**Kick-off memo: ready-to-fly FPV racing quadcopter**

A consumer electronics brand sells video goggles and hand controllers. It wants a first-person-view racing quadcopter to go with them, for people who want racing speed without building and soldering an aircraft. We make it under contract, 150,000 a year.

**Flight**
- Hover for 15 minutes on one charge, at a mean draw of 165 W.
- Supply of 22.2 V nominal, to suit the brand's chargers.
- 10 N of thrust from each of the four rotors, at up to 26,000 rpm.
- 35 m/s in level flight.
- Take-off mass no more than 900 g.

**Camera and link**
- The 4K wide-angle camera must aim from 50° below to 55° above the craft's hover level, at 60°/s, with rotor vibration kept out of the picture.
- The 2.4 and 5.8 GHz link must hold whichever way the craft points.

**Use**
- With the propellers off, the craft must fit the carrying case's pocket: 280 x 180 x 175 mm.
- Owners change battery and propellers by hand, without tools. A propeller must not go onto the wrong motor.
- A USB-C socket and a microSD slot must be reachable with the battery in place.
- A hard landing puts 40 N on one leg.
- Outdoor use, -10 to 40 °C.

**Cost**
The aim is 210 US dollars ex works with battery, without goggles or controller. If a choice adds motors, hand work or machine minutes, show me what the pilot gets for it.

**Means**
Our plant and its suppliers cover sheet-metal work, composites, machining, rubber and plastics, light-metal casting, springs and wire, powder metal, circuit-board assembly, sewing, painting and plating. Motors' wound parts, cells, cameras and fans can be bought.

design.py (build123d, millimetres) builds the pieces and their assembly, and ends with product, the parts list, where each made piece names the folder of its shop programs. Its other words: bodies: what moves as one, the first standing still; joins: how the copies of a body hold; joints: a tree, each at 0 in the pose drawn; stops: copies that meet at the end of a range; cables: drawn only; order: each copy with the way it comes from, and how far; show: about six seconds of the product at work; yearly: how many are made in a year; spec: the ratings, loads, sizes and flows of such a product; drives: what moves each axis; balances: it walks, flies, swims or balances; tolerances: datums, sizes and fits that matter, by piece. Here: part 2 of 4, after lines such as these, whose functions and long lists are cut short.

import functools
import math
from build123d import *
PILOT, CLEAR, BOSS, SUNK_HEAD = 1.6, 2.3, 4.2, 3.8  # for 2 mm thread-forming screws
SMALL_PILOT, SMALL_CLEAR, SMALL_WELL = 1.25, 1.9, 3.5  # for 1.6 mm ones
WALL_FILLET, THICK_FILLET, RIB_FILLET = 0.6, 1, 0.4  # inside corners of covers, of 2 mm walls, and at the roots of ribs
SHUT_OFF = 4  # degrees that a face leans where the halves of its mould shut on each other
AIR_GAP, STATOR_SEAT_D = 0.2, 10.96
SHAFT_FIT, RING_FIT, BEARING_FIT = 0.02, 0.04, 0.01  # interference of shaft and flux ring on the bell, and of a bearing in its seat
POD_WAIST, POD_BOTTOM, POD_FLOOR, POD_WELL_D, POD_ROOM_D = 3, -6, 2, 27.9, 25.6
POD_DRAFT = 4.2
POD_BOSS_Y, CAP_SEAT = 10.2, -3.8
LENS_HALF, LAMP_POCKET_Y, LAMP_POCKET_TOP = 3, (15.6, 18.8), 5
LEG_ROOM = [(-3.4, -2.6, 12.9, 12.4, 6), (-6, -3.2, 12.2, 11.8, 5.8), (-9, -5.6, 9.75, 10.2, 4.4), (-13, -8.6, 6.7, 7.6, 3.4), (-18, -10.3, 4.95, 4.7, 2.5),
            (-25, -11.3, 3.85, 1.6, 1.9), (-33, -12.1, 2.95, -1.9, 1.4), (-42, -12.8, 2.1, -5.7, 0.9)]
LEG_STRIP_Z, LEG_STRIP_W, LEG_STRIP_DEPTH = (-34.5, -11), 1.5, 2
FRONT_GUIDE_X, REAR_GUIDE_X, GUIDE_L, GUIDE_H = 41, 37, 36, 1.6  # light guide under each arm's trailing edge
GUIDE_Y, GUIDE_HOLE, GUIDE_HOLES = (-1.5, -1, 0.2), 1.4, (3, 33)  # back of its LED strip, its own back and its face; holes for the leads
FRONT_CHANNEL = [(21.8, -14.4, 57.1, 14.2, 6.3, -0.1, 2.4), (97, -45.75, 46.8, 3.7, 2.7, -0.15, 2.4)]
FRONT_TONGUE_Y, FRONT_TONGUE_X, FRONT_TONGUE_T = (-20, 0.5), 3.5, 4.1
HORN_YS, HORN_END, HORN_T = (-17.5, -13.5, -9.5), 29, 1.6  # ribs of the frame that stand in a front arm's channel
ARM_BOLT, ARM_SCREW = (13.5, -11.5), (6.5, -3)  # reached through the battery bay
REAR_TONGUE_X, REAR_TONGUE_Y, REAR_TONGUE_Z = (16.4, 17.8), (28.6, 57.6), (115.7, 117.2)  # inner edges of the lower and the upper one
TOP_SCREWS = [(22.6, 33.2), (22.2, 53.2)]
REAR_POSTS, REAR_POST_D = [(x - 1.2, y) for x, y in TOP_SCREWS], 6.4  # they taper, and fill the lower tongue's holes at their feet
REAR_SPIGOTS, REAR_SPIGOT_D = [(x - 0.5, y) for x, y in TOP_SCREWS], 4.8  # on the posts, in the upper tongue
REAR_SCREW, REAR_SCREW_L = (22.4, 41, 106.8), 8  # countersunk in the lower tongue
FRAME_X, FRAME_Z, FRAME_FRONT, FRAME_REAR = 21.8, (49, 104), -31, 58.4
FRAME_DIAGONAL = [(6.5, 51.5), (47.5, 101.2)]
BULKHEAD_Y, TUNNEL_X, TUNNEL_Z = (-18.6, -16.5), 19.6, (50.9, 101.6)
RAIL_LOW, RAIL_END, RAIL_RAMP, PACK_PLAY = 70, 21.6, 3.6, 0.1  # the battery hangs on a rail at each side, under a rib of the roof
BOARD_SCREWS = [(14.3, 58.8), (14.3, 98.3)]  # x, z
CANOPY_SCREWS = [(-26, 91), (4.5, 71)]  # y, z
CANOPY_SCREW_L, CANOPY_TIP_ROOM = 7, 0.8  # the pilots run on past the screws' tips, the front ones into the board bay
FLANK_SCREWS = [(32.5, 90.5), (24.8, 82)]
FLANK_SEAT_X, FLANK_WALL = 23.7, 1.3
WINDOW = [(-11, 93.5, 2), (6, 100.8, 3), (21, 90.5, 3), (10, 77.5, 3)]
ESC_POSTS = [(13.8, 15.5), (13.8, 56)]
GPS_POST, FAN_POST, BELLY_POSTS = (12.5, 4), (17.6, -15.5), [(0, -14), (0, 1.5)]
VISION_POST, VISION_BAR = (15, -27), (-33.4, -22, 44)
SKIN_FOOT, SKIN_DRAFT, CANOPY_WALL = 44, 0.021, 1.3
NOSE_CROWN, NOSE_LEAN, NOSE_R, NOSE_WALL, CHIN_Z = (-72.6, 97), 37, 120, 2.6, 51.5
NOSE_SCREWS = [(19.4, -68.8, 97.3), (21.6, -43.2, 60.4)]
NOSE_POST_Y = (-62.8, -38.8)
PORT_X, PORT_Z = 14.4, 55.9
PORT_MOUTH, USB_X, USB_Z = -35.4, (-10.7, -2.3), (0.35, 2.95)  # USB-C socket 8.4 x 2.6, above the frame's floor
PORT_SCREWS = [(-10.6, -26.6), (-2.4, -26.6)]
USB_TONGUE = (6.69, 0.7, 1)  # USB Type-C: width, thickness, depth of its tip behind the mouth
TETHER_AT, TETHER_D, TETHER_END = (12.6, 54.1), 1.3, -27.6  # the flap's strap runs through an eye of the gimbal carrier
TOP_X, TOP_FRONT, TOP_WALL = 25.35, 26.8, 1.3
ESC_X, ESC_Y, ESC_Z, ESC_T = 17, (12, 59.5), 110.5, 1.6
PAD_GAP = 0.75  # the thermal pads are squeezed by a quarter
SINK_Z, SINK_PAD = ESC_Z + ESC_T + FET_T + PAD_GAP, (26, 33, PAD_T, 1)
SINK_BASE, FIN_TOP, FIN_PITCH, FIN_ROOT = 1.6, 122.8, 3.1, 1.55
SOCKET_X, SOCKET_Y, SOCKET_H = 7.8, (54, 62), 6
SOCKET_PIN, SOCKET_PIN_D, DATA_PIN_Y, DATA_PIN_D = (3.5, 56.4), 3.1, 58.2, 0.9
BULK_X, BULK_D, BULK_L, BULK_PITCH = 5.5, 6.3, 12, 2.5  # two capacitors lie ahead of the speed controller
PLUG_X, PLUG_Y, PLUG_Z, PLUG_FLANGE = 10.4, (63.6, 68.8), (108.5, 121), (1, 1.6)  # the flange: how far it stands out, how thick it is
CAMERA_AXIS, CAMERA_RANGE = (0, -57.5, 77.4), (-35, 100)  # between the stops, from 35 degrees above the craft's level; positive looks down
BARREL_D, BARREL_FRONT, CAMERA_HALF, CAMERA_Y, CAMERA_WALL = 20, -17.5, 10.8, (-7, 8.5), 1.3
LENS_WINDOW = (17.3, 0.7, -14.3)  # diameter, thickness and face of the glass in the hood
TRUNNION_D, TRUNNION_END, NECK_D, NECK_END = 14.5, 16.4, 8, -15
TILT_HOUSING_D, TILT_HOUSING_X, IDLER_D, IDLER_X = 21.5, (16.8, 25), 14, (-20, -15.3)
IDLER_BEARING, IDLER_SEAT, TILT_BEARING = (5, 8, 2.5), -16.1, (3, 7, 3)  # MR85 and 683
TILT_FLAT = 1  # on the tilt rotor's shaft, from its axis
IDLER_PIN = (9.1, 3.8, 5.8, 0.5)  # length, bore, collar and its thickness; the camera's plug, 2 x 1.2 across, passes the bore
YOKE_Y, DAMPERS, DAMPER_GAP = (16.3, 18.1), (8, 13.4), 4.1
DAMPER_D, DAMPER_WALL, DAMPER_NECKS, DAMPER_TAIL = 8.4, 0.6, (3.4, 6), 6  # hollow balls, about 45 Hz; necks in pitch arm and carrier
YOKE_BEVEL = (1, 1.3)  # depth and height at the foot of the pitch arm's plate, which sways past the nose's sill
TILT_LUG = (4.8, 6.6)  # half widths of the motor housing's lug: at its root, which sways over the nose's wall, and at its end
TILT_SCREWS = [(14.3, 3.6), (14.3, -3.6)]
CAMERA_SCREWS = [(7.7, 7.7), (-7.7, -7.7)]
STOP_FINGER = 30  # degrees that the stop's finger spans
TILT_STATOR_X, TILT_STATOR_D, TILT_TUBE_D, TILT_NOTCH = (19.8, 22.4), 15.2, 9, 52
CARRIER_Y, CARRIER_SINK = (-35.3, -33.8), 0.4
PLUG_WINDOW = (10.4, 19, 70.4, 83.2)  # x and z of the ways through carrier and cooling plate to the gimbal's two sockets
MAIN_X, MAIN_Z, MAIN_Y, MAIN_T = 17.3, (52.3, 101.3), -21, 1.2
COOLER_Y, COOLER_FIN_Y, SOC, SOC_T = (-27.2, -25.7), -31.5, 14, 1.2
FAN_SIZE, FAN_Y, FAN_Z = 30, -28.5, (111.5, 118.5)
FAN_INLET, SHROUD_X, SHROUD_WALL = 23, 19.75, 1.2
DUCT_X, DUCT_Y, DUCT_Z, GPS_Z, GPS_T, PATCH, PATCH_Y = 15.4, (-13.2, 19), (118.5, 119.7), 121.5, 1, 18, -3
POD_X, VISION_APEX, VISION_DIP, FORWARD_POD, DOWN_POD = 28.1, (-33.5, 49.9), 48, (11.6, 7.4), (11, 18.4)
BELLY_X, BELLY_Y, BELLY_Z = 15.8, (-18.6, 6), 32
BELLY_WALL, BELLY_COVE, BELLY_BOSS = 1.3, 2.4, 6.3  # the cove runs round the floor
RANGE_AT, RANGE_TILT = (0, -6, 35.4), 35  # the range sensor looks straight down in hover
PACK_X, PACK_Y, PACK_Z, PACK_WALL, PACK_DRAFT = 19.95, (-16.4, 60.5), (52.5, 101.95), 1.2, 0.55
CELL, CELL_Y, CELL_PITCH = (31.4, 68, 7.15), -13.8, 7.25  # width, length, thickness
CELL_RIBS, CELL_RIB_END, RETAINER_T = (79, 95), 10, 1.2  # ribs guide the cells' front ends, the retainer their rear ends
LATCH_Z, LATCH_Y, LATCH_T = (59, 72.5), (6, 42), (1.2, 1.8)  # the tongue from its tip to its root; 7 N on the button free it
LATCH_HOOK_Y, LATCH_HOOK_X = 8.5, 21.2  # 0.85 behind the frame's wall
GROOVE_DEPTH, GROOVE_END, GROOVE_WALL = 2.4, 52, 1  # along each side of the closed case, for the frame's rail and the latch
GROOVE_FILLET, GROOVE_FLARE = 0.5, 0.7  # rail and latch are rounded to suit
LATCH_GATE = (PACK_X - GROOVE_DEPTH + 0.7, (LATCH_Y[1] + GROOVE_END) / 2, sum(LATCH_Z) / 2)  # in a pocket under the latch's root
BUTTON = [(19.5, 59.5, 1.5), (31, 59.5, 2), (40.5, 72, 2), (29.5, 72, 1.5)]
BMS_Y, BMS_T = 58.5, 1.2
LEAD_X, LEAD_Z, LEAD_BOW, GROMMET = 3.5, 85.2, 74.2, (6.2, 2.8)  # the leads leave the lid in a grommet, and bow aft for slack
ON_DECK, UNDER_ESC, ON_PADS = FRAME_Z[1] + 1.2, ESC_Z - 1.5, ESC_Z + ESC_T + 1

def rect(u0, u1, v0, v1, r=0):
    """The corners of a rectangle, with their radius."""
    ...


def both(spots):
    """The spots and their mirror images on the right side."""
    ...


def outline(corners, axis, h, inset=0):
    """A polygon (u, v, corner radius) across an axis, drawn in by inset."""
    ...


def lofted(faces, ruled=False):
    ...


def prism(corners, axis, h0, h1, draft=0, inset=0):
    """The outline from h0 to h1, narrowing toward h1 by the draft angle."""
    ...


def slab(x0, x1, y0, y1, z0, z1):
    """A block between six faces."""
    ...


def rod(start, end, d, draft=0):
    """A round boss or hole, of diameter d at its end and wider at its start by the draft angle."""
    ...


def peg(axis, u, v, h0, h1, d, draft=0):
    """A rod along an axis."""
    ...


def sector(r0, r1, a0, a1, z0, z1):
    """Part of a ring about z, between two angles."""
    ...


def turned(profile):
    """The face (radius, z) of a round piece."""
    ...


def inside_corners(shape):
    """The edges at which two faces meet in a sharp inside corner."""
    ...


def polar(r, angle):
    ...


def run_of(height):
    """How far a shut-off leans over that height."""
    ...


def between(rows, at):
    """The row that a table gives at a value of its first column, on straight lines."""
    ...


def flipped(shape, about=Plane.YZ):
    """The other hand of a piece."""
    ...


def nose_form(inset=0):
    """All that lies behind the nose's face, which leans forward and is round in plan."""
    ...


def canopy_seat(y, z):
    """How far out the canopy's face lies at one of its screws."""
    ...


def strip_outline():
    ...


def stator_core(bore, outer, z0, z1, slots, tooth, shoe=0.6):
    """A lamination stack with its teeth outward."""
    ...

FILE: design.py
# ================================================================ lamps

def make_pod_cap():  # closes a rear pod from below
    with BuildPart() as cap:
        add(peg("Z", 0, 0, POD_BOTTOM - 0.2, POD_BOTTOM + 1, POD_ROOM_D + 0.3, POD_DRAFT))
        add(prism(rect(-2.3, 2.3, POD_BOSS_Y, LAMP_POCKET_Y[0] + 0.4, 0.5), "Z", POD_BOTTOM - 0.2, POD_BOTTOM + 0.8, 2))  # closes the lamp's pocket
        add(peg("Z", 0, POD_BOSS_Y, POD_BOTTOM, CAP_SEAT, 5.4, 1) & peg("Z", 0, 0, POD_BOTTOM, 0, POD_ROOM_D - 0.2))
        for angle in (235, 305):  # feet that bear on the pod's floor
            add(peg("Z", *polar(11.3, angle), POD_BOTTOM, -POD_FLOOR, 1.8, 1))
        add(peg("Z", 0, POD_BOSS_Y, -8, CAP_SEAT - 1.1, SMALL_WELL - 0.2), mode=Mode.SUBTRACT)
        add(peg("Z", 0, POD_BOSS_Y, -8, 0, SMALL_CLEAR), mode=Mode.SUBTRACT)
    return cap.part


def make_pod_lens():  # two cheeks are glued to the sides of the pod's notch
    top, inner, back = POD_WAIST - 0.5, LAMP_POCKET_Y[1] + 0.3, LAMP_POCKET_Y[0] + 1
    with BuildPart() as lens:
        add(prism([(back, POD_BOTTOM + 0.2, 0), (17.6, POD_BOTTOM + 0.2, 0.5), (22, top - 1.2, 2), (22, top, 0), (back, top, 0)], "X", -5, 5))
        add(prism(rect(-LENS_HALF + 0.08, LENS_HALF - 0.08, 10, 30), "Z", top, POD_BOTTOM, -POD_DRAFT), mode=Mode.INTERSECT)
        add(prism([(15, -4.7, 0), (back, -4.7, 0), (inner, -1.4, 0), (inner, top + 1, 0), (15, top + 1, 0)], "X", -2, 2), mode=Mode.SUBTRACT)
    return lens.part


def make_leg_light_strip():
    with BuildPart() as strip:
        add(prism(strip_outline(), "Y", -17, -17 + LEG_STRIP_DEPTH))
    return strip.part


def make_leg_antenna():
    with BuildPart() as antenna:
        add(prism([(-14.7, LEG_ROOM[-1][0], 0), *((end - 0.06, z, 0) for z, _, _, end, _ in LEG_ROOM[:3:-1]), (-14.7, LEG_ROOM[4][0], 0)], "X", -0.3, 0.3))
    return antenna.part


def make_arm_light_guide():
    _, back, face = GUIDE_Y
    with BuildPart() as guide:
        add(prism([(back, 0, 0), (face, 0, 0), (face - 0.05, -GUIDE_H, 0.6), (back + 0.03, -GUIDE_H, 0)], "X", 0, GUIDE_L))
    return guide.part


def make_arm_led_strip():
    with BuildPart() as strip:
        add(slab(0, GUIDE_L, *GUIDE_Y[:2], -GUIDE_H, 0))
    return strip.part


# ================================================================ middle frame and what it carries

def tunnel():
    return prism(rect(-TUNNEL_X, TUNNEL_X, *TUNNEL_Z, 1.5), "Y", BULKHEAD_Y[1], 70, -0.5)


def board_bay():
    return prism(rect(-TUNNEL_X - 0.2, TUNNEL_X + 0.2, TUNNEL_Z[0], TUNNEL_Z[1] + 0.4, 1.5), "Y", BULKHEAD_Y[0], FRAME_FRONT - 5, -0.7)


def rail(way):
    """A battery rail: it tapers with the case's groove, and its end is ramped on top and inside."""
    def section(y, ramp, radius):
        floor, top = PACK_X - taper(y) - GROOVE_DEPTH, groove_span(y)[1]
        return outline(rect(way * (floor + PACK_PLAY + ramp), way * (TUNNEL_X + 1), RAIL_LOW - taper(y), top - PACK_PLAY - ramp, radius), "Y", y)
    return lofted([section(BULKHEAD_Y[1], 0, GROOVE_FILLET), section(RAIL_END - RAIL_RAMP, 0, GROOVE_FILLET), section(RAIL_END, 2, 0.2)], True)


def roof_rib():
    sections = [outline(rect(-half, half, PACK_Z[1] - taper(y) + PACK_PLAY, FRAME_Z[1] - 0.5), "Y", y) for y, half in ((BULKHEAD_Y[1], 1.5), (FRAME_REAR - 2, 0.8))]
    return lofted(sections, True)


def channel_span(x, y):
    """Floor and roof of a front arm's channel."""
    _, middle, z, chord, thick, slope, full = between(FRONT_CHANNEL, x)
    half = thick * (1 - abs((y - middle) / chord) ** full) ** (1 / full)
    return z + slope * (y - middle) - half, z + slope * (y - middle) + half


def horn(way, y):
    """Its root bears on the channel's floor and its tip on the roof, when a front arm is pressed down."""
    edges = (y - HORN_T / 2, y + HORN_T / 2)
    floor = max(channel_span(FRAME_X, edge)[0] for edge in edges) + 0.08
    sections = [outline(rect(edges[0] + draft, edges[1] - draft, floor + draft, min(channel_span(x, edge)[1] for edge in edges) - 0.08), "X", way * x)
                for x, draft in ((FRAME_X, 0), (HORN_END, 0.12))]
    return lofted(sections, True)


def rear_screw_pilots():
    return [peg("Z", x, y, FRAME_Z[1] + 1, z - REAR_SCREW_L - 0.6, PILOT, 0.5) for x, y, z in both([REAR_SCREW])]


def make_middle_frame():
    (floor, deck), x = FRAME_Z, FRAME_X
    side = [(FRAME_FRONT, floor, 1), (FRAME_DIAGONAL[0][0], floor, 0), (*FRAME_DIAGONAL[0], 0), (*FRAME_DIAGONAL[1], 1),
            (FRAME_REAR, FRAME_DIAGONAL[1][1] + 1.1, 0), (FRAME_REAR, deck, 0), (FRAME_FRONT, deck, 1)]
    with BuildPart() as frame:
        add(slab(-x - 1, x + 1, FRAME_FRONT - 1, FRAME_REAR + 1, floor - 1, deck + 1))
        add([tunnel(), board_bay()], mode=Mode.SUBTRACT)
        fillet(inside_corners(frame.part), THICK_FILLET)  # both sides of the bulkhead
        add([rail(1), rail(-1)])
        fillet(inside_corners(frame.part), RIB_FILLET)
        add(prism(side, "X", -x, x), mode=Mode.INTERSECT)
        add(prism(rect(-ESC_POSTS[1][0], ESC_POSTS[1][0], ESC_POSTS[1][1] - 0.8, ESC_POSTS[1][1] + 0.8), "Z", deck, deck + 3, 1))  # stiffens the deck's tail
        fillet(inside_corners(frame.part).filter_by_position(Axis.Z, deck - 0.1, deck + 0.1), RIB_FILLET)
        add(prism(rect(-TOP_X + 0.6, TOP_X - 0.6, REAR_TONGUE_Y[0], REAR_TONGUE_Y[1], 1), "Z", deck - 1.6, deck))
        add([roof_rib(), *(horn(way, y) for way in (1, -1) for y in HORN_YS)])
        for u, v in both(BOARD_SCREWS):
            add(peg("Y", u, v, BULKHEAD_Y[0], MAIN_Y, BOSS, 1))
            add(peg("Y", u, v, MAIN_Y - 1, BULKHEAD_Y[1] + 0.1, PILOT), mode=Mode.SUBTRACT)
        for way in (1, -1):
            for y, z in CANOPY_SCREWS:
                top = canopy_seat(y, z) - CANOPY_WALL - 0.25
                add(peg("X", y, z, way * x, way * top, BOSS, 1))
                add(peg("X", y, z, way * 30, way * (canopy_seat(y, z) - CANOPY_SCREW_L - CANOPY_TIP_ROOM), PILOT), mode=Mode.SUBTRACT)
            for y, z in FLANK_SCREWS:
                add(peg("X", y, z, way * x, way * FLANK_SEAT_X, 3.6, 1))
                add(peg("X", y, z, way * 30, way * 19, SMALL_PILOT), mode=Mode.SUBTRACT)
            add(prism(WINDOW, "X", way * 19, way * 23, inset=-0.3), mode=Mode.SUBTRACT)
            add(prism(rect(-29, -19.6, 52.6, 63, 2), "X", way * 19, way * 23), mode=Mode.SUBTRACT)  # wires from the front arm
            add(prism(rect(LATCH_HOOK_Y - 3.2, LATCH_HOOK_Y + 0.15, 62.5, 69), "X", way * 19, way * 23), mode=Mode.SUBTRACT)
            add(prism(rect(way * 17.6 - 2.1, way * 17.6 + 2.1, -29.5, -19, 1), "Z", deck - 3, deck + 1), mode=Mode.SUBTRACT)
            add(prism(rect(REAR_SCREW[1] - BOSS / 2, REAR_SCREW[1] + BOSS / 2, REAR_SCREW[2] - REAR_SCREW_L - 1.4, deck - 1, 1), "X", way * x, way * (REAR_SCREW[0] + 2), 1))
        add(rear_screw_pilots(), mode=Mode.SUBTRACT)
        add([peg("Z", u, v, REAR_TONGUE_Z[0], deck, REAR_POST_D, -0.6) for u, v in both(REAR_POSTS)])
        add([peg("Z", u, v, REAR_TONGUE_Z[1] - 0.1, REAR_TONGUE_Z[0], REAR_SPIGOT_D, -3) for u, v in both(REAR_SPIGOTS)])
        add([peg("Z", u, v, REAR_TONGUE_Z[1], REAR_TONGUE_Z[0] - 6.4, SMALL_PILOT) for u, v in both(TOP_SCREWS)], mode=Mode.SUBTRACT)
        posts = [(ESC_POSTS, ESC_Z, PILOT), ([GPS_POST], DUCT_Z[0], SMALL_PILOT), ([FAN_POST], FAN_Z[0] - SHROUD_WALL, PILOT)]
        for spots, top, hole in posts:
            for u, v in both(spots):
                add(peg("Z", u, v, deck, top, BOSS - 0.1 * (hole == SMALL_PILOT), 0.6))
                add(peg("Z", u, v, top + 1, top - 6.4, hole), mode=Mode.SUBTRACT)
        for (u, v), end in [*((spot, floor - 6) for spot in BELLY_POSTS), *((spot, VISION_BAR[2] + 1.3) for spot in both([VISION_POST]))]:
            add(peg("Z", u, v, floor, end, BOSS, 1))
            add(peg("Z", u, v, floor - 7, min(end + 6, TUNNEL_Z[0] + 0.5), PILOT), mode=Mode.SUBTRACT)
        for (u, v), hole, access in ((ARM_BOLT, 3.3, 6.4), (ARM_SCREW, CLEAR, 4.6)):
            for way in (1, -1):
                add(peg("Z", way * u, v, floor - 1, floor + 2.5, hole), mode=Mode.SUBTRACT)
                add(peg("Z", way * u, v, deck - 3, deck + 1, access), mode=Mode.SUBTRACT)
        add([peg("Z", u, v, floor - 1, floor + 2.5, SMALL_CLEAR) for u, v in PORT_SCREWS], mode=Mode.SUBTRACT)
        add(peg("Y", 0, sum(PACK_Z) / 2, BULKHEAD_Y[0] - 1, BULKHEAD_Y[1], 8, 1), mode=Mode.SUBTRACT)  # clears the battery case's gate
        add(slab(-12, 12, FRAME_FRONT - 1, -20, deck - 3, deck + 1), mode=Mode.SUBTRACT)  # air from the cooling plate
        add(prism(rect(-12, -4, -24.5, -19.5, 1), "Z", floor - 1, floor + 2.5), mode=Mode.SUBTRACT)  # vision cables
    return frame.part


def board(corners, thickness, holes=(), d=2.2):
    """A bare circuit board."""
    with BuildPart() as piece:
        extrude(outline(corners, "Z", 0), thickness, dir=(0, 0, 1))
        if holes:
            with Locations(*holes):
                Hole(d / 2)
    return piece.part


MAIN_MIDDLE = sum(MAIN_Z) / 2
ESC_OUTLINE = rect(-ESC_X, ESC_X, *ESC_Y, 2)
MAIN_OUTLINE = rect(-MAIN_X, MAIN_X, MAIN_Z[0] - MAIN_MIDDLE, MAIN_Z[1] - MAIN_MIDDLE, 2)
MAIN_HOLES = [(x, z - MAIN_MIDDLE) for x, z in both(BOARD_SCREWS)]
GPS_OUTLINE = [(-15, -20, 1.5), (15, -20, 1.5), (15, 8, 3), (10, 18.6, 3), (-10, 18.6, 3), (-15, 8, 3)]
BMS_OUTLINE = rect(-16.5, 16.5, -21, 21, 2)
BMS_HOLES = [(-13, 0), (13, 0)]
LAMP_OUTLINE = rect(-2.9, 2.9, -4.8, 4.8, 0.5)
LAMP_T, LAMP_PADS_X, LAMP_PADS_Y = 0.8, 1.6, 3.6
PHASE_PAD_X, LAMP_PLUG_X, LINK_PLUG_Y = 15.1, 13.9, 15.4  # on the speed controller
LOWER_SOCKETS = ("right forward", "right downward", "range", "left downward", "left forward", "ports")
MAIN_PLUGS = {"link": (-5, 21), "satellite": (7, 21), "fan": (12, 14.7), "tilt": (13.4, 0), "camera": (-13, 0),
              **{name: ((k - 2.5) * 3.6, -11.3) for k, name in enumerate(LOWER_SOCKETS)}}
ANTENNA_PLUGS = both([(14, -10.5), (14, 8.8)])
GPS_PLUG_Y = -16.5
BMS_ENDS = [(0, -17.5), (12, 17.5)]  # the tabs at the cells' plus and minus end
BMS_TAPS = [(14.6 * (-1) ** k, (3.5 - k) * CELL_PITCH) for k in range(1, 6)]
THERMISTOR = (-9.6, -11)  # on the end of a cell, under its two pads on the board


def make_speed_controller_board():
    with BuildPart() as piece:
        add(board(ESC_OUTLINE, ESC_T, both(ESC_POSTS)))
        with Locations(*both([SOCKET_PIN])):
            Hole(SOCKET_PIN_D / 2)
        with Locations((0, DATA_PIN_Y)):
            Hole(DATA_PIN_D / 2)
    return piece.part


def make_main_board():
    return board(MAIN_OUTLINE, MAIN_T, MAIN_HOLES)


def make_satellite_board():
    return board(GPS_OUTLINE, GPS_T, both([GPS_POST]), 1.8)


def make_battery_board():
    return board(BMS_OUTLINE, BMS_T, BMS_HOLES, 1.8)


def make_lamp_board():
    return board(LAMP_OUTLINE, LAMP_T)


def block(length, width, height, r=0):
    """A plain bought part, or a pad, standing on z = 0."""
    with BuildPart() as piece:
        extrude(outline(rect(-length / 2, length / 2, -width / 2, width / 2, r), "Z", 0), height, dir=(0, 0, 1))
    return piece.part


def make_sink_pad():
    return block(*SINK_PAD)


def make_bulk_capacitor():
    """It lies on its side, and its leads are bent down to the board."""
    with BuildPart() as capacitor:
        add(peg("Y", 0, BULK_D / 2 - ESC_T, -BULK_L - 0.5, -0.5, BULK_D))
        fillet(capacitor.edges().filter_by(GeomType.CIRCLE), 0.4)
        for x in (-BULK_PITCH / 2, BULK_PITCH / 2):
            add(prism([(-0.6, 1.8, 0), (-0.6, 1.3, 0), (0.5, 0, 0), (2.4, 0, 0), (2.4, 0.5, 0), (0.8, 0.5, 0), (-0.2, 1.8, 0)], "X", x - 0.25, x + 0.25))
    return capacitor.part

def make_heat_sink():
    (x, front), (_, rear) = ESC_POSTS
    root, half = SINK_Z + SINK_BASE, 14.6
    with BuildPart() as sink:
        add(prism([(-x - 2.8, front - 2.8, 2.5), (x + 2.8, front - 2.8, 2.5), (x + 2.8, front + 2.8, 1.5),
                   (half, front + 4.5, 1), (half, rear - 4.5, 1), (x + 2.8, rear - 2.8, 1.5),
                   (x + 2.8, rear + 0.6, 0.5), (x + 1.5, rear + 2.4, 1), (x - 3, rear + 2.4, 1.5), (x - 3, rear - 3, 1.5), (3 - x, rear - 3, 1.5),
                   (3 - x, rear + 2.4, 1.5), (-x - 1.5, rear + 2.4, 1), (-x - 2.8, rear + 0.6, 0.5),
                   (-x - 2.8, rear - 2.8, 1.5), (-half, rear - 4.5, 1), (-half, front + 4.5, 1), (-x - 2.8, front + 2.8, 1.5)], "Z", SINK_Z, root, 2))
        r = FIN_ROOT / 2
        for way in (1, -1):
            for k, (start, end) in enumerate(((20, 50.4), (38.6, 50.4), (40, 50.4), (41.2, 49.4), (42.2, 46.8))):
                middle = way * (k + 0.45) * FIN_PITCH * 0.98
                add(prism(rect(middle - r, middle + r, start, end, r - 0.05), "Z", root, FIN_TOP, 2))
            for k in range(3):  # the front fins turn the air out to the sides
                u, v, out = (k + 1.5) * FIN_PITCH, 35.2 - k * 3.9, half - 0.4
                rise = (out - u) * 0.38
                add(prism([(way * (u - r), 20, 0.6), (way * (u + r), 20, 0.6), (way * (u + r), v - 0.6, 1.2), (way * out, v + rise - 0.9, 0.5),
                           (way * out, v + rise + 0.8, 0.5), (way * (u - r), v + 0.5, 2.6)], "Z", root, FIN_TOP, 2))
        for u, v in both(ESC_POSTS):
            add(peg("Z", u, v, SINK_Z, ESC_Z + ESC_T, 4.5, 3))
            add(peg("Z", u, v, root + 0.01, ESC_Z, 2.4, 2.5), mode=Mode.SUBTRACT)
    return sink.part


def make_cooling_plate():
    (face, back), board_face = COOLER_Y, MAIN_Y - MAIN_T
    (x, low), (_, high) = BOARD_SCREWS
    with BuildPart() as plate:
        add(prism([(-x - 2.8, low - 2.8, 2.7), (2.8 - x, low - 2.8, 2.7), (2.8 - x, low + 3, 2), (x - 2.8, low + 3, 2),
                   (x - 2.8, low - 2.8, 2.7), (x + 2.8, low - 2.8, 2.7), (x + 2.8, high + 2.8, 2.7),
                   (x - 2.8, high + 2.8, 2.7), (x - 2.8, high - 3, 2), (2.8 - x, high - 3, 2), (2.8 - x, high + 2.8, 2.7), (-x - 2.8, high + 2.8, 2.7)],
                  "Y", back, face, 2))
        add(prism(rect(-SOC / 2, SOC / 2, MAIN_MIDDLE - SOC / 2, MAIN_MIDDLE + SOC / 2, 1.5), "Y", back, board_face - SOC_T - PAD_GAP, 3))
        for k in range(9):
            u = (k - 4) * 3.6
            add(prism(rect(u - 0.8, u + 0.8, low + 4.6, high - 4.6, 0.75), "Y", face, COOLER_FIN_Y, 2.5))
        for way in (1, -1):
            add(prism(rect(way * (PLUG_WINDOW[0] - 0.6), way * 22, *PLUG_WINDOW[2:], 1), "Y", back, COOLER_FIN_Y - 1, -2), mode=Mode.SUBTRACT)
        for u, v in both(BOARD_SCREWS):
            add([peg("Y", u, v, back, board_face, 4.6, 3), peg("Y", u, v, face, face - 0.6, 5, 3)])
            add(peg("Y", u, v, face - 0.61, board_face + 0.1, 2.4, 2.5), mode=Mode.SUBTRACT)
    return plate.part


def duct_notch():
    """Room for the speed controller."""
    low, high, front = FRAME_Z[1] - 1, DUCT_Z[0] - 0.6, ESC_Y[0] - 0.8
    return prism([(front - run_of(high - low), low, 0), (60, low, 0), (60, high, 0), (front, high, 0)], "X", -60, 60)


def make_air_duct():  # leads the fan's air to the heat sink and carries the satellite board
    (front, rear), (under, over), deck = DUCT_Y, DUCT_Z, FRAME_Z[1]
    with BuildPart() as duct:
        add(prism([(-DUCT_X - 1.5, deck, 0), (DUCT_X + 1.5, deck, 0), (DUCT_X + 1.2, over, 2), (-DUCT_X - 1.2, over, 2)], "Y", front, rear))
        add(prism([(-DUCT_X - 0.3, deck - 1, 0), (DUCT_X + 0.3, deck - 1, 0), (DUCT_X, under, 0.8), (-DUCT_X, under, 0.8)], "Y", front - 1, rear + 1),
            mode=Mode.SUBTRACT)
        add(duct_notch(), mode=Mode.SUBTRACT)
        for u, v in both([GPS_POST]):
            add(peg("Z", u, v, over, GPS_Z, 4, 1))
            add(peg("Z", u, v, under - 1, GPS_Z + 1, SMALL_CLEAR), mode=Mode.SUBTRACT)
    return duct.part


def shroud_room():
    """The room between the board bay and the fan's inlet."""
    return prism(rect(-SHROUD_X, SHROUD_X, CARRIER_Y[0] + SHROUD_WALL, FAN_POST[1] + 1), "Z", FRAME_Z[1] - 3, FAN_Z[0] - SHROUD_WALL, 0.6, -0.1)


def shroud_notches():
    """Room for the deck, the flanks and the fan's posts, and the cables' way aft."""
    deck, under = FRAME_Z[1], FAN_Z[0] - SHROUD_WALL
    return [prism(rect(-30, 30, FRAME_FRONT - 0.2, 0), "Z", deck - 4, deck + 0.1, 1),
            *(prism(rect(way * (FAN_POST[0] - 2.4), way * 30, -21.6, 0), "Z", deck - 4, under, 1) for way in (1, -1)),
            prism(rect(-10.5, 10.5, -20, 0), "Z", deck - 4, ON_DECK + 1, 1)]


def make_fan_shroud():  # through it the fan draws all its air from the board bay, up the cooling plate's fins
    (top, _), rear, outer = FAN_Z, FAN_Y + FAN_SIZE / 2, SHROUD_X + SHROUD_WALL
    under, ear = top - SHROUD_WALL, SHROUD_X + 0.1
    with BuildPart() as shroud:
        add(prism([(-outer, CARRIER_Y[0], 1), (-13, CARRIER_Y[0], 1), (-9, FAN_Y - 13, 3), (9, FAN_Y - 13, 3), (13, CARRIER_Y[0], 1), (outer, CARRIER_Y[0], 1),
                   (outer, -21.6, 0), (ear, -20, 0), (ear, rear + 0.2, 1), (-ear, rear + 0.2, 1), (-ear, -20, 0), (-outer, -21.6, 0)], "Z", under, top, 1))
        add(prism(rect(-outer, outer, CARRIER_Y[0], rear + 0.2, 1), "Z", under, TUNNEL_Z[1] + 0.1, 0.6))
        for room in (shroud_room(), *shroud_notches()):
            add(room, mode=Mode.SUBTRACT)
        add(peg("Z", 0, FAN_Y, under - 1, top + 1, FAN_INLET) & shroud_room().moved(Pos(0, 0.3, 3)), mode=Mode.SUBTRACT)
        add(prism(rect(15.4, 19.2, -32.4, -26.6, 1), "Z", under - 1, top + 1), mode=Mode.SUBTRACT)  # leads of fan and satellite board
        add([peg("Z", u, v, under - 1, top + 1, CLEAR) for u, v in both([FAN_POST])], mode=Mode.SUBTRACT)
    return shroud.part


def make_fan():  # its inlet faces down; housing and wheel are drawn as one piece
    half, height = FAN_SIZE / 2, FAN_Z[1] - FAN_Z[0]
    ear = (FAN_POST[0], FAN_POST[1] - FAN_Y)
    with BuildPart() as fan:
        extrude(outline([(-half, -half, 5), (half, -half, 12), (half, half, 0.5), (-half, half, 0.5)], "Z", 0), height, dir=(0, 0, 1))
        add(prism(rect(-ear[0] - 2.3, ear[0] + 2.3, ear[1] - 2.6, half, 2.2), "Z", 0, 1.2))
        add([peg("Z", 0, 0, -1, height - 0.8, FAN_INLET), slab(-half + 3.5, half - 3.5, 0, half + 1, 0.8, height - 0.8)], mode=Mode.SUBTRACT)
        add(peg("Z", 0, 0, 1.5, height - 0.8, 14))
        add([slab(6.5, 11, 2.2, 2.6, 1.2, height - 1.5).rotate(Axis.Z, k * 360 / 17) for k in range(17)] + [peg("Z", 0, 0, height - 1.7, height - 1.3, 22.4)])
        with Locations(*both([ear])):
            Hole(CLEAR / 2)
    return fan.part


def make_power_socket():
    with BuildPart() as socket:
        add(prism(rect(-SOCKET_X, SOCKET_X, 0, SOCKET_H, 1), "Y", *SOCKET_Y))
        add(prism([(-6.8, 0.9, 0.5), (6.8, 0.9, 0.5), (6.8, 4, 0), (5.7, 5.1, 0), (-6.8, 5.1, 0.5)], "Y", SOCKET_Y[0] + 2, SOCKET_Y[1] + 1), mode=Mode.SUBTRACT)
        add([peg("Z", x, y, 0, -ESC_T - 0.4, SOCKET_PIN_D - 0.2) for x, y in both([SOCKET_PIN])])
        add(peg("Z", 0, DATA_PIN_Y, 0, -ESC_T - 0.4, DATA_PIN_D - 0.2))
    return socket.part


def make_battery_plug():
    with BuildPart() as plug:
        add(prism([(-6.8, 0.9, 0.5), (6.8, 0.9, 0.5), (6.8, 4, 0), (5.7, 5.1, 0), (-6.8, 5.1, 0.5)], "Y", SOCKET_Y[0] + 2, SOCKET_Y[1] + 0.2, inset=0.01))
        add(prism(rect(-SOCKET_X, SOCKET_X, 0, SOCKET_H, 1), "Y", SOCKET_Y[1] + 0.1, PLUG_Y[1] - PLUG_FLANGE[1]))
    return plug.part


def grip_room():
    """The plug's pocket and the way of its leads."""
    floor, low = PLUG_Y[1] - PLUG_FLANGE[1], ESC_Z + ESC_T
    return [prism(rect(-SOCKET_X, SOCKET_X, low, low + SOCKET_H, 1), "Y", floor, PLUG_Y[0] - 1, -1, -0.03),
            prism(rect(-LEAD_X - 1.5, LEAD_X + 1.5, PLUG_Z[0] - 1, low + 0.5), "Y", floor, PLUG_Y[0] - 1, -1)]


def make_plug_grip():
    """Two fingers hook behind its flange."""
    (front, rear), (proud, thick), shape = PLUG_Y, PLUG_FLANGE, rect(-PLUG_X, PLUG_X, *PLUG_Z, 2.5)
    with BuildPart() as grip:
        add(prism(shape, "Y", rear - thick, rear, 2))
        chamfer(grip.faces().sort_by(Axis.Y)[-1].edges(), 0.6)
        add(prism(shape, "Y", rear - thick, front, 1, proud))
        for room in grip_room():
            add(room, mode=Mode.SUBTRACT)
    return grip.part


# ================================================================ vision module and ports

def pod_ways():
    """The directions in which the forward and the downward cameras look."""
    c, s = polar(1, VISION_DIP)
    return Vector(0, -c, -s), Vector(0, s, -c)


def vision_clearance():
    """Room over the vision bracket, for the frame and the front arms."""
    top, low = FRAME_Z[0] - 0.1, FRAME_X + 0.2
    high = low + run_of(30) / math.sin(math.radians(VISION_DIP))
    return [prism([(-60, CHIN_Z - 0.2, 0), (-30, CHIN_Z - 0.2, 0), (-21, 47.4, 0), (0, 47.4, 0), (0, 80, 0), (-60, 80, 0)], "X", -60, 60),
            prism([(-low, top, 0), (low, top, 0), (high, top + 30, 0), (-high, top + 30, 0)], "Y", -60, 0)]


def camera_bore(side, k):
    """The seat of a forward (0) or downward (1) camera; behind the downward one, a pocket opens the forward one's floor for both flat cables."""
    apex, way, length = Vector(side * POD_X, *VISION_APEX), pod_ways()[k], (FORWARD_POD, DOWN_POD)[k][1]
    pocket = prism(rect(-2.7, 2.7, -3.1, 2.7, 1), "Z", length - 4, 1.4, 0.55).moved(Plane(apex, x_dir=(1, 0, 0), z_dir=way).location)
    return [rod(apex + way * (length + 1), apex + way * (length - 5), 8.74, 0.55), *[pocket] * k]


def make_vision_bracket():
    (front, rear, low), top, (ahead, below) = VISION_BAR, FRAME_Z[0] - 0.1, pod_ways()
    with BuildPart() as bracket:
        add(prism([(front, top, 0), (front, low, 1.5), (rear, low, 0), (rear, low + 1.3, 0), (front + 1.3, low + 1.3, 0.4), (front + 1.3, top, 0)],
                  "X", -POD_X + 3, POD_X - 3))
        for side in (1, -1):
            apex = Vector(side * POD_X, *VISION_APEX)
            add(prism([(front + 0.5, top, 0), (front + 0.5, low + 0.5, 0), (rear - 4.9, low, 0), (rear - 2.3, low - 2.6, 0),
                       (rear, low, 0), (rear, low + 1.3, 0)], "X", side * (POD_X - 6), side * (POD_X - 3)))
            add([rod(apex, apex + ahead * FORWARD_POD[1], FORWARD_POD[0], 0.7), rod(apex, apex + below * DOWN_POD[1], DOWN_POD[0])])
        add(vision_clearance(), mode=Mode.SUBTRACT)
        for side in (1, -1):
            for bore in camera_bore(side, 0) + camera_bore(side, 1):
                add(bore, mode=Mode.SUBTRACT)
            add(vision_slot(side), mode=Mode.SUBTRACT)
        for x, y in both([VISION_POST]):  # slots for the screws, moulded at the slant of the forward cameras
            add(Solid.extrude(outline(rect(x - CLEAR / 2, x + CLEAR / 2, y - 3.2, y + 0.3, 1.1), "Z", low - 1), ahead * -4), mode=Mode.SUBTRACT)
    return bracket.part


def vision_slot(side):  # where the flat cables leave a pair of pods
    ahead, below = pod_ways()
    start = Vector(side * (POD_X - 4), *VISION_APEX) + below * 4
    return prism(rect(-3.2, 3.2, -1, 1), "Z", -0.3, 12, -1.5).moved(Plane(start, x_dir=(1, 0, 0), z_dir=-ahead).location)


def belly_shape(z, inset):
    return outline(rect(-BELLY_X, BELLY_X, *BELLY_Y, 6), "Z", z, inset)


def belly_room():
    """The inside of the belly cover, less its two bosses; each is joined to the nearer wall over its whole width."""
    floor, shape = BELLY_Z + BELLY_WALL, rect(-BELLY_X, BELLY_X, *BELLY_Y, 6)
    with BuildPart() as room:
        add(prism(shape, "Z", floor, FRAME_Z[0] + 1, -1.3, BELLY_WALL + 0.05))
        fillet(room.edges().group_by(Axis.Z)[0], BELLY_COVE)
        for u, v in BELLY_POSTS:
            out, r = math.copysign(1, v - sum(BELLY_Y) / 2), BELLY_BOSS / 2
            boss = [(u - r, v - out * r, r - 0.01), (u + r, v - out * r, r - 0.01), (u + r, v + out * 9, 0), (u - r, v + out * 9, 0)]
            add(prism(boss, "Z", FRAME_Z[0] - 6, BELLY_Z, -1), mode=Mode.SUBTRACT)
    return room.part


def belly_notch():
    """Room for the front arms' tongues."""
    return prism(rect(-60, 60, -60, FRONT_TONGUE_Y[1] + 0.3), "Z", FRAME_Z[0] - FRONT_TONGUE_T - 0.4, FRAME_Z[0] + 1, -SHUT_OFF)


def make_belly_cover():
    top = FRAME_Z[0] - 0.1
    with BuildPart() as cover:
        loft([belly_shape(z, inset) for z, inset in ((top, -0.3), (BELLY_Z + 3.4, 0), (BELLY_Z + 1, 1), (BELLY_Z, 3.4))], ruled=True)
        add(belly_room(), mode=Mode.SUBTRACT)
        fillet(inside_corners(cover.part), WALL_FILLET)
        add(belly_notch(), mode=Mode.SUBTRACT)
        for u, v in BELLY_POSTS:
            add([peg("Z", u, v, BELLY_Z - 1, FRAME_Z[0] - 7.3, 4.1, 1), peg("Z", u, v, 30, 45, CLEAR)], mode=Mode.SUBTRACT)
        (_, y, z), (run, rise) = RANGE_AT, polar(3.6, RANGE_TILT)
        for way in (1, -1):  # ledges for the sensor's ends
            add(prism([(y - run - 1, z - rise * (1 + 1 / run), 0), (y + run + 0.1, BELLY_Z + 0.5, 0), (y + run, z + rise, 0)], "X", way * 7.2, way * 8.6))
        add(prism(rect(-7.1, 7.1, y - 1.3, y + 4.2, 1), "Z", 30, 35), mode=Mode.SUBTRACT)  # range sensor and landing lamp
    return cover.part


def make_vision_camera():
    with BuildPart() as camera:
        revolve(turned([(0, -5), (4.35, -5), (4.35, -0.2), (3.4, -0.2), (3, -0.7), (1.6, -0.7), (1, -0.3), (0, -0.2)]), Axis.Z)
    return camera.part


def make_range_sensor():
    with BuildPart() as sensor:
        add(prism(rect(-9, 9, -3.6, 3.6, 1), "Z", 0, 3))
        add(prism(rect(-6.8, 6.8, -1.7, 1.7, 1.6), "Z", 0, -1.9))
    return sensor.part


def usb_tongue(floor):
    (width, thick, _), x, z = USB_TONGUE, sum(USB_X) / 2, floor + sum(USB_Z) / 2
    return rect(x - width / 2, x + width / 2, z - thick / 2, z + thick / 2)


def make_port_module():
    with BuildPart() as ports:
        add([prism(rect(*USB_X, *USB_Z, 1.25), "Y", PORT_MOUTH, -28, inset=-0.35), slab(-12.4, -0.6, -28.4, -24.9, 0, 3.3),
             slab(-0.8, 11.2, PORT_MOUTH, PORT_MOUTH + 15.4, 0, 1.3)])
        add([prism(rect(*USB_X, *USB_Z, 1.25), "Y", -36, -29), slab(-0.35, 10.75, -36, PORT_MOUTH + 15, 0.13, 1.17)],
            mode=Mode.SUBTRACT)  # USB-C; microSD card 15 x 11 x 1
        add(prism(usb_tongue(0), "Y", PORT_MOUTH + USB_TONGUE[2], -28.5))
        add([peg("Z", x, y, -1, 4, 1.6) for x, y in PORT_SCREWS], mode=Mode.SUBTRACT)
    return ports.part


def make_port_flap():
    floor = TUNNEL_Z[0]
    with BuildPart() as flap:
        add(prism(rect(-PORT_X + 0.05, PORT_X - 0.05, CHIN_Z - 2, PORT_Z - 0.05, 0.6), "Y", PORT_MOUTH, -50, 1))
        add(nose_form(-0.5), mode=Mode.INTERSECT)
        for x in (-11, 11):
            add(prism(rect(x - 0.4, x + 0.4, CHIN_Z - 3, PORT_Z + 1), "Y", -50, PORT_MOUTH - 1, 1, -0.2) - nose_form(-0.2), mode=Mode.SUBTRACT)
        add(prism(rect(*USB_X, *(floor + z for z in USB_Z), 1.25), "Y", PORT_MOUTH, -32, 1, -0.12))  # a hollow bung in the USB-C socket
        add(prism(usb_tongue(floor), "Y", PORT_MOUTH, -31, -1, -0.1), mode=Mode.SUBTRACT)
        add([peg("Y", *TETHER_AT, PORT_MOUTH, TETHER_END, TETHER_D - 0.15, 0.55), peg("Y", *TETHER_AT, TETHER_END, TETHER_END + 1.6, TETHER_D - 0.3, 19)])
    return flap.part


# ================================================================ gimbal, about the tilt axis

def camera_shape(y, inset=0):
    return outline(rect(-CAMERA_HALF, CAMERA_HALF, -CAMERA_HALF, CAMERA_HALF, 4), "Y", y, inset)


def make_camera_housing():
    front, back = CAMERA_Y
    with BuildPart() as housing:
        loft([camera_shape(back), camera_shape(front + 1.5, 0.25), camera_shape(front, 1.2)], ruled=True)
        add(peg("Y", 0, 0, front + 3, BARREL_FRONT, BARREL_D - 0.2, 0.7))
        add([peg("X", 0, 0, CAMERA_HALF - 1, TRUNNION_END, TRUNNION_D - 0.1, 0.7), peg("X", 0, 0, 1 - CAMERA_HALF, NECK_END, NECK_D, 0.7)])
        add(prism(rect(-CAMERA_HALF, CAMERA_HALF, -CAMERA_HALF, CAMERA_HALF, 4), "Y", back + 1, front + 2.2, 1, CAMERA_WALL - 0.02), mode=Mode.SUBTRACT)
        add([peg("Y", 0, 0, BARREL_FRONT - 1, front - 0.5, BARREL_D - 2.8, 0.7), peg("Y", 0, 0, front - 1, front + 3, 12.1)], mode=Mode.SUBTRACT)
        for angle in (45, 135):  # notches between the hood's four petals
            add(prism([(-5.5, BARREL_FRONT - 0.5, 0), (0, BARREL_FRONT + 3.2, 4), (5.5, BARREL_FRONT - 0.5, 0)], "Z", -12, 12).rotate(Axis.Y, angle),
                mode=Mode.SUBTRACT)
        for u, v in CAMERA_SCREWS:
            add(peg("Y", u, v, front + 1.6, back, 3.8, 0.6))
            add(peg("Y", u, v, back + 1, back - 5, SMALL_PILOT), mode=Mode.SUBTRACT)
        ring = peg("X", 0, 0, TRUNNION_END + 1, CAMERA_HALF + 0.3, TRUNNION_D - 2.6, 0.7) - peg("X", 0, 0, CAMERA_HALF, TRUNNION_END + 2, 6, 0.7)
        add(ring, mode=Mode.SUBTRACT)
        low, high = CAMERA_RANGE  # the stop's finger runs in this notch
        add(sector(5, 9, -high - STOP_FINGER / 2, -low + STOP_FINGER / 2, TRUNNION_END - 2.4, TRUNNION_END + 1).moved(Plane.YZ.location), mode=Mode.SUBTRACT)
        add([peg("X", 0, 0, 8, 20, TILT_BEARING[0] + 0.04) & slab(0, 30, -2, 2, -TILT_FLAT - 0.02, 2), peg("X", 0, 0, -8, -20, IDLER_BEARING[0] + 0.04)],
            mode=Mode.SUBTRACT)
    return housing.part


def make_camera_back():
    back = CAMERA_Y[1]
    with BuildPart() as lid:
        loft([camera_shape(back), camera_shape(back + 1.3, 0.5)], ruled=True)
        add(prism(rect(-CAMERA_HALF, CAMERA_HALF, -5, 5, 1), "Y", back, back - 1, 1, CAMERA_WALL + 0.1) - slab(-8.2, 8.2, 0, back, -6, 6))
        for u, v in CAMERA_SCREWS:
            add(peg("Y", u, v, back - 1, back + 2, SMALL_CLEAR), mode=Mode.SUBTRACT)
    return lid.part


def make_camera_module():
    front = CAMERA_Y[0] + 2.2
    with BuildPart() as module:
        revolve(outline([(r, y, 0) for r, y in ((0, 1), (6, 1), (6, -13.6), (5.4, -13.6), (4.6, -13), (2.2, -13),
                                                (2, -13.5), (0.9, -13.5), (0.8, -13.1), (0, -13.1))], "Z", 0), Axis.Y)
        add(prism([(-8, -8, 0), (8, -8, 0), (8, 8, 0), (-8, 8, 0)], "Y", front, 5) & prism([(0, -12, 0), (12, 0, 0), (0, 12, 0), (-12, 0, 0)], "Y", front, 5))
    return module.part


def make_lens_window():
    d, thick, face = LENS_WINDOW
    with BuildPart() as glass:
        add(peg("Y", 0, 0, face, face + thick, d))
    return glass.part


def make_pitch_arm(tapped=True):
    (face, back), (u, v), r = YOKE_Y, DAMPERS, IDLER_D / 2
    (outer, inner), end, band = IDLER_X, TILT_HOUSING_X[0], r - 0.6
    slope = math.tan(math.radians(STOP_FINGER / 2))
    with BuildPart() as yoke:
        add(prism(idler_side(), "X", outer, inner + 1, -1.5))
        add(prism([(inner + 0.6, back + 1, 0), (inner - 0.2, -r - 1, 0), (0, -r - 1, 0), (0, back + 1, 0)], "Z", -12, 12), mode=Mode.SUBTRACT)
        add(prism([(-u - 3.8, -v - 3.8, 3.7), (u + 3.8, -v - 3.8, 3.7), (u + 3.8, -band, 1), (end - 1, -band, 0),
                   (end - 1, band, 0), (u + 3.8, band, 1), (u + 3.8, v + 3.8, 3.7),
                   (-u - 3.8, v + 3.8, 3.7), (-u - 3.8, 4.4, 1), (inner - 1, 4.4, 0), (inner - 1, -4.4, 0), (-u - 3.8, -4.4, 1)], "Y", back, face, 2))
        foot, (depth, height) = -v - 3.8, YOKE_BEVEL
        add(prism([(face, foot, 0), (face + depth, foot, 0), (face, foot + height, 0)], "X", inner, end), mode=Mode.SUBTRACT)
        add(lofted([outline(rect(12.2, end, -band - 0.2, band + 0.2), "Y", back), outline(rect(12.5, end, -band, band), "Y", 12)], True))
        add(lofted([outline(rect(TRUNNION_END - thick, end, -y * slope, y * slope), "Y", y) for y, thick in ((12.5, 2.2), (5.6, 1.8))],
                   True))  # finger of the stops
        add([peg("X", 0, 0, outer - 1, IDLER_SEAT, IDLER_BEARING[1] - BEARING_FIT), peg("X", 0, 0, outer, inner + 2, IDLER_BEARING[1] - 1.2)], mode=Mode.SUBTRACT)
        add(prism([(-5.2, -5.4, 4.5), (back + 2, -2.4, 0), (back + 2, 2.4, 0), (-5.2, 5.4, 4.5)], "X", outer, outer + 1.3, 3),
            mode=Mode.SUBTRACT)  # way of the camera's cable
        for x, z in both([(u, v), (u, -v)]):
            add(peg("Y", x, z, face - 1, back + 1, DAMPER_NECKS[0]), mode=Mode.SUBTRACT)
        for y, z in TILT_SCREWS if tapped else ():
            add(peg("X", y, z, 11, 20, 2), mode=Mode.SUBTRACT)
    return yoke.part


def tilt_lead_notch():  # where the tilt motor's wires leave its housing
    (mouth, end), r = TILT_HOUSING_X, TILT_HOUSING_D / 2
    return prism(rect(r - 2.5, r + 1, -1.55, 1.55), "X", mouth - 0.1, end - 1.6, SHUT_OFF).rotate(Axis.X, TILT_NOTCH)


def make_tilt_motor_housing():
    (mouth, end), r, (root, tip) = TILT_HOUSING_X, TILT_HOUSING_D / 2, TILT_LUG
    floor, lug, bore = end - 1.6, TILT_SCREWS[0], (TILT_BEARING[1] - BEARING_FIT) / 2
    with BuildPart() as housing:
        revolve(outline([(x, h, 0) for x, h in ((mouth, r - 1.1), (mouth, r), (end - 0.6, r - 0.2), (end, r - 0.9), (end, r - 2.3), (end - 0.5, r - 2.4),
                                                (end - 0.5, 1.6), (floor, 1.5), (floor, 2.9), (floor - 0.5, 2.9), (floor - 0.5, bore),
                                                (floor - 3.2, bore), (floor - 3.5, bore + 0.3), (floor - 3.5, TILT_TUBE_D / 2),
                                                (floor, TILT_TUBE_D / 2 + 0.15), (floor, r - 1.4))], "Z", 0), Axis.X)
        add(prism([(8.2, -root, 0), (lug[0] + 2.8, -tip, 2.5), (lug[0] + 2.8, tip, 2.5), (8.2, root, 0)],
                  "X", mouth, mouth + 1.8, 2) - peg("X", 0, 0, 0, 30, 2 * r - 1))
        for y, z in TILT_SCREWS:
            add(peg("X", y, z, 10, 20, 2.4), mode=Mode.SUBTRACT)
        add(tilt_lead_notch(), mode=Mode.SUBTRACT)
    return housing.part


def make_tilt_motor_cover():
    r = TILT_HOUSING_D / 2 - 2.45
    with BuildPart() as cover:
        revolve(turned([(0, 0), (r, 0), (r - 0.05, 1.15), (r - 1.4, 1.15), (r - 1.7, 0.95), (r - 2.4, 0.95), (r - 2.7, 1.2), (0, 1.2)]), Axis.Z)
    return cover.part


def idler_side():
    r = IDLER_D / 2
    return [(YOKE_Y[1], -4.6, 0), (YOKE_Y[1], 4.6, 0), (-r, r + 0.9, r - 0.1), (-r, -r - 0.9, r - 0.1)]


def make_idler_cover():
    with BuildPart() as cover:
        add(prism(idler_side(), "X", IDLER_X[0], IDLER_X[0] - 1, 5))
    return cover.part


def make_idler_pin():  # hollow for the camera's cable
    (length, bore, collar, thick), r = IDLER_PIN, IDLER_BEARING[0] / 2
    with BuildPart() as pin:
        revolve(turned([(bore / 2, -thick), (collar / 2, -thick), (collar / 2, 0), (r, 0), (r, length - 0.3), (r - 0.3, length), (bore / 2, length)]), Axis.Z)
    return pin.part


def make_tilt_stator():
    return stator_core(TILT_TUBE_D + 0.3, TILT_STATOR_D, *TILT_STATOR_X, 9, 2.6, 0.5)


def make_tilt_rotor():
    start, (_, end), r = TRUNNION_END, TILT_STATOR_X, TILT_STATOR_D / 2 + AIR_GAP
    with BuildPart() as rotor:
        revolve(turned([(0, 10.4), (1.2, 10.4), (1.5, 10.7), (1.5, start), (2.9, start), (2.9, start + 0.9),
                        (r + 1.2, start + 0.9), (r + 1.2, end), (r, end), (r, start + 1.6), (2.1, start + 1.6),
                        (2.1, TILT_HOUSING_X[1] - 5.1), (1.5, TILT_HOUSING_X[1] - 5.1), (1.5, TILT_HOUSING_X[1] - 2.1), (0, TILT_HOUSING_X[1] - 2.1)]), Axis.Z)
        add(slab(TILT_FLAT, 2, -2, 2, 0, start), mode=Mode.SUBTRACT)
    return rotor.part


def damper_room():
    """The hollow of a damper, which is open at the carrier's side."""
    first, r, bore = YOKE_Y[1] - YOKE_Y[0], DAMPER_D / 2 - DAMPER_WALL, DAMPER_NECKS[1] / 2 - DAMPER_WALL
    second = first + DAMPER_GAP
    return Solid.revolve(turned([(0, first + DAMPER_WALL), (r - 1.3, first + DAMPER_WALL), (r, first + 1.7), (r, second - 1.5), (r - 0.7, second - DAMPER_WALL),
                                 (bore, second - DAMPER_WALL), (bore, second + 5), (0, second + 5)]), 360, Axis.Z)


def make_gimbal_damper():
    """From the face of the pitch arm's plate to the back of the carrier; its tail pulls the small head through the pitch arm."""
    first, r, (small, large) = YOKE_Y[1] - YOKE_Y[0], DAMPER_D / 2, (d / 2 for d in DAMPER_NECKS)
    second, last = first + DAMPER_GAP, first + DAMPER_GAP + CARRIER_Y[1] - CARRIER_Y[0]
    with BuildPart() as damper:
        revolve(turned([(0, -DAMPER_TAIL), (0.6, -DAMPER_TAIL), (0.7, -2.2), (small + 0.7, -0.4), (small + 0.7, 0), (small, 0), (small, first), (r - 1.7, first),
                        (r, first + 1.45), (r, second - 1.3), (r - 1, second), (large, second),
                        (large, last), (large + 0.7, last), (large + 0.7, last + 0.5), (large, last + 1.2), (0, last + 1.2)]), Axis.Z)
        add(damper_room(), mode=Mode.SUBTRACT)
    return damper.part


def make_gimbal_carrier():  # holds the cooling plate, the gimbal and the nose
    (face, back), (_, _, axis), (u, v) = CARRIER_Y, CAMERA_AXIS, DAMPERS
    (high_x, _, high_z), (low_x, _, low_z) = NOSE_SCREWS
    with BuildPart() as carrier:
        add(prism([(17, 55.9, 2), (low_x + 2.3, low_z - 2, 2), (low_x + 2.3, low_z + 2.6, 2), (high_x + 2.3, low_z + 6, 2),
                   (high_x + 2.4, 101.6, 3), (-high_x - 2.4, 101.6, 3),
                   (-high_x - 2.3, low_z + 6, 2), (-low_x - 2.3, low_z + 2.6, 2), (-low_x - 2.3, low_z - 2, 2), (-17, 55.9, 2)], "Y", back, face, 1))
        for side in (1, -1):
            add([peg("Y", side * (high_x - 0.15), high_z, face, NOSE_POST_Y[0], BOSS - 0.2, 0.55),
                 *(peg("Y", side * low_x, low_z, *ends, BOSS - 0.2, 1) for ends in ((face, NOSE_POST_Y[1]), (back, back + 1.2)))])
            web = lambda y, z, t: outline(rect(side * high_x - t, side * high_x + t, z, high_z), "Y", y)
            add(lofted([web(face, high_z - 11, 0.9), web(NOSE_POST_Y[0] + 3, high_z - 2.4, 0.6)], True))
            add([peg("Y", side * high_x, high_z, NOSE_POST_Y[0] - 1, NOSE_POST_Y[0] + 6.5, PILOT), peg("Y", side * low_x, low_z, -45, -30, PILOT)],
                mode=Mode.SUBTRACT)
        for x, z in both(BOARD_SCREWS):
            add(peg("Y", x, z, back, COOLER_Y[0] - 0.6, 4.6, 1))
            add([peg("Y", x, z, face - 1, -20, CLEAR), peg("Y", x, z, face - 1, face + CARRIER_SINK, 4)], mode=Mode.SUBTRACT)
        for x, z in both([(u, axis + v), (u, axis - v)]):
            add(peg("Y", x, z, face - 1, back + 1, DAMPER_NECKS[1]), mode=Mode.SUBTRACT)
        add(prism(rect(-3.4, 3.4, 58, 72, 2), "Y", face - 1, back + 1), mode=Mode.SUBTRACT)  # air enters at the cooling plate's foot
        for way in (1, -1):
            add(prism(rect(way * PLUG_WINDOW[0], way * PLUG_WINDOW[1], *PLUG_WINDOW[2:], 2), "Y", face - 1, back + 1), mode=Mode.SUBTRACT)
            add(prism(rect(way * SHROUD_X, way * (SHROUD_X + SHROUD_WALL), low_z + 3, 100.5), "Y", back, FRAME_FRONT - 0.1, 1))  # lips close the board bay's sides
        x, z = TETHER_AT  # the eye for the port flap's strap
        add(prism([(x - 1.7, z - 1.7, 1), (x + 1.7, z - 1.7, 1), (x + 1.7, 56.2, 0), (x - 1.7, 56.2, 0)], "Y", back, face, 1))
        add(peg("Y", x, z, face - 1, back + 1, TETHER_D + 0.1), mode=Mode.SUBTRACT)
    return carrier.part


# ================================================================ battery

def taper(y):
    """How far the case's draft has drawn its sides in."""
    return (PACK_Y[1] - y) * math.tan(math.radians(PACK_DRAFT))


def pack_shape(y, inset=0):
    return outline(rect(-PACK_X, PACK_X, *PACK_Z, 4), "Y", y, inset + taper(y))


def groove_span(y):
    """Lower and upper side of the case's grooves."""
    more = 0.1 + taper(y) - taper(GROOVE_END)
    return LATCH_Z[0] - more, LATCH_Z[1] + more


def groove(way, wall=0):
    """A groove of the case, or the wall round it; its floor's corners are round, and its mouth is flared."""
    def section(y, flare=0):
        low, high = groove_span(y)
        floor = PACK_X - taper(y) - GROOVE_DEPTH - wall - flare
        return outline(rect(way * floor, way * (PACK_X + 4), low - wall - flare, high + wall + flare, GROOVE_FILLET + wall / 2), "Y", y)
    front = PACK_Y[0]
    with BuildPart() as channel:
        loft([section(front), section(GROOVE_END + wall)] if wall else [section(front, GROOVE_FLARE), section(front + 1.2), section(GROOVE_END)], ruled=True)
        fillet(channel.edges().group_by(Axis.Y)[-1], GROOVE_FILLET - 0.05 + wall / 2)
    return channel.part

def cell_rib(way, z):
    sections = [outline(rect(way * (PACK_X - taper(y) - GROOVE_DEPTH - GROOVE_WALL), way * PACK_X, z - half, z + half, RIB_FILLET + 0.05), "Y", y)
                for y, half in ((PACK_Y[0], 0.75), (CELL_RIB_END, 0.5))]
    with BuildPart() as rib:
        loft(sections, ruled=True)
        fillet(rib.edges().group_by(Axis.Y)[-1], RIB_FILLET)
    return rib.part


def cell_room():
    """The inside of the case."""
    with BuildPart() as room:
        loft([pack_shape(PACK_Y[0] + PACK_WALL, PACK_WALL), pack_shape(PACK_Y[1] + 1, PACK_WALL)], ruled=True)
        add([shape for way in (1, -1) for shape in (groove(way, GROOVE_WALL), *(cell_rib(way, z) for z in CELL_RIBS))], mode=Mode.SUBTRACT)
    return room.part


def make_battery_case():
    front, rear = PACK_Y
    with BuildPart() as case:
        loft([pack_shape(front, 0.8), pack_shape(front + 1.2), pack_shape(rear)], ruled=True)
        add(cell_room(), mode=Mode.SUBTRACT)
        fillet(inside_corners(case.part).filter_by_position(Axis.Y, front + 2, rear), WALL_FILLET)  # along the grooves' walls and the ribs
        fillet(inside_corners(case.part), WALL_FILLET)  # round the closed end
        add([groove(1), groove(-1)], mode=Mode.SUBTRACT)
    return case.part


@functools.cache
def make_left_battery_latch():
    """A tongue with a button and a hook; its root is welded in the case's groove, whose floor stops it."""
    (low, high), (tip, root), (thin, thick), end = LATCH_Z, LATCH_Y, LATCH_T, GROOVE_END - 0.1
    with BuildPart() as latch:
        add(prism([(end, low, 0), (end, high, 0), (26.5, high, 1), (22.5, 68.3, 1), (tip, 68.3, 0.5), (tip, 63.2, 0.5), (14.7, 63.2, 1), (16.7, low, 1)],
                  "X", PACK_X, PACK_X - GROOVE_DEPTH, 1))
        add(prism([(PACK_X - thin, tip - 1, 0), (PACK_X - thin, tip + 4, 0), (PACK_X - thick, root - 12, 0), (PACK_X - thick, root, 0.5),
                   (PACK_X - GROOVE_DEPTH - 1, root + 0.3, 0), (0, tip - 1, 0)], "Z", low - 1, high + 1), mode=Mode.SUBTRACT)
        add(peg("X", *LATCH_GATE[1:], LATCH_GATE[0], PACK_X - GROOVE_DEPTH - 0.1, 4, -3), mode=Mode.SUBTRACT)
        chamfer(latch.faces().sort_by(Axis.X)[0].outer_wire().edges().filter_by_position(Axis.Y, root + 1, end + 1), GROOVE_FILLET - 0.1)
        add(prism(BUTTON, "X", PACK_X, PACK_X + 1.8, 3))
        for y in (23.6, 27.8):
            add(prism([(y, 61.6, 0.5), (y + 1.7, 61.6, 0.5), (y + 8.3, 70.2, 0.5), (y + 6.6, 70.2, 0.5)], "X", PACK_X + 0.5, PACK_X + 3, -3), mode=Mode.SUBTRACT)
        add(lofted([outline(rect(tip + 0.1, LATCH_HOOK_Y, 63.7, 67.8), "X", PACK_X), outline(rect(LATCH_HOOK_Y - 0.4, LATCH_HOOK_Y - 0.02, 63.8, 67.7), "X", LATCH_HOOK_X)], True))
    return latch.part


def make_right_battery_latch():
    return flipped(make_left_battery_latch())
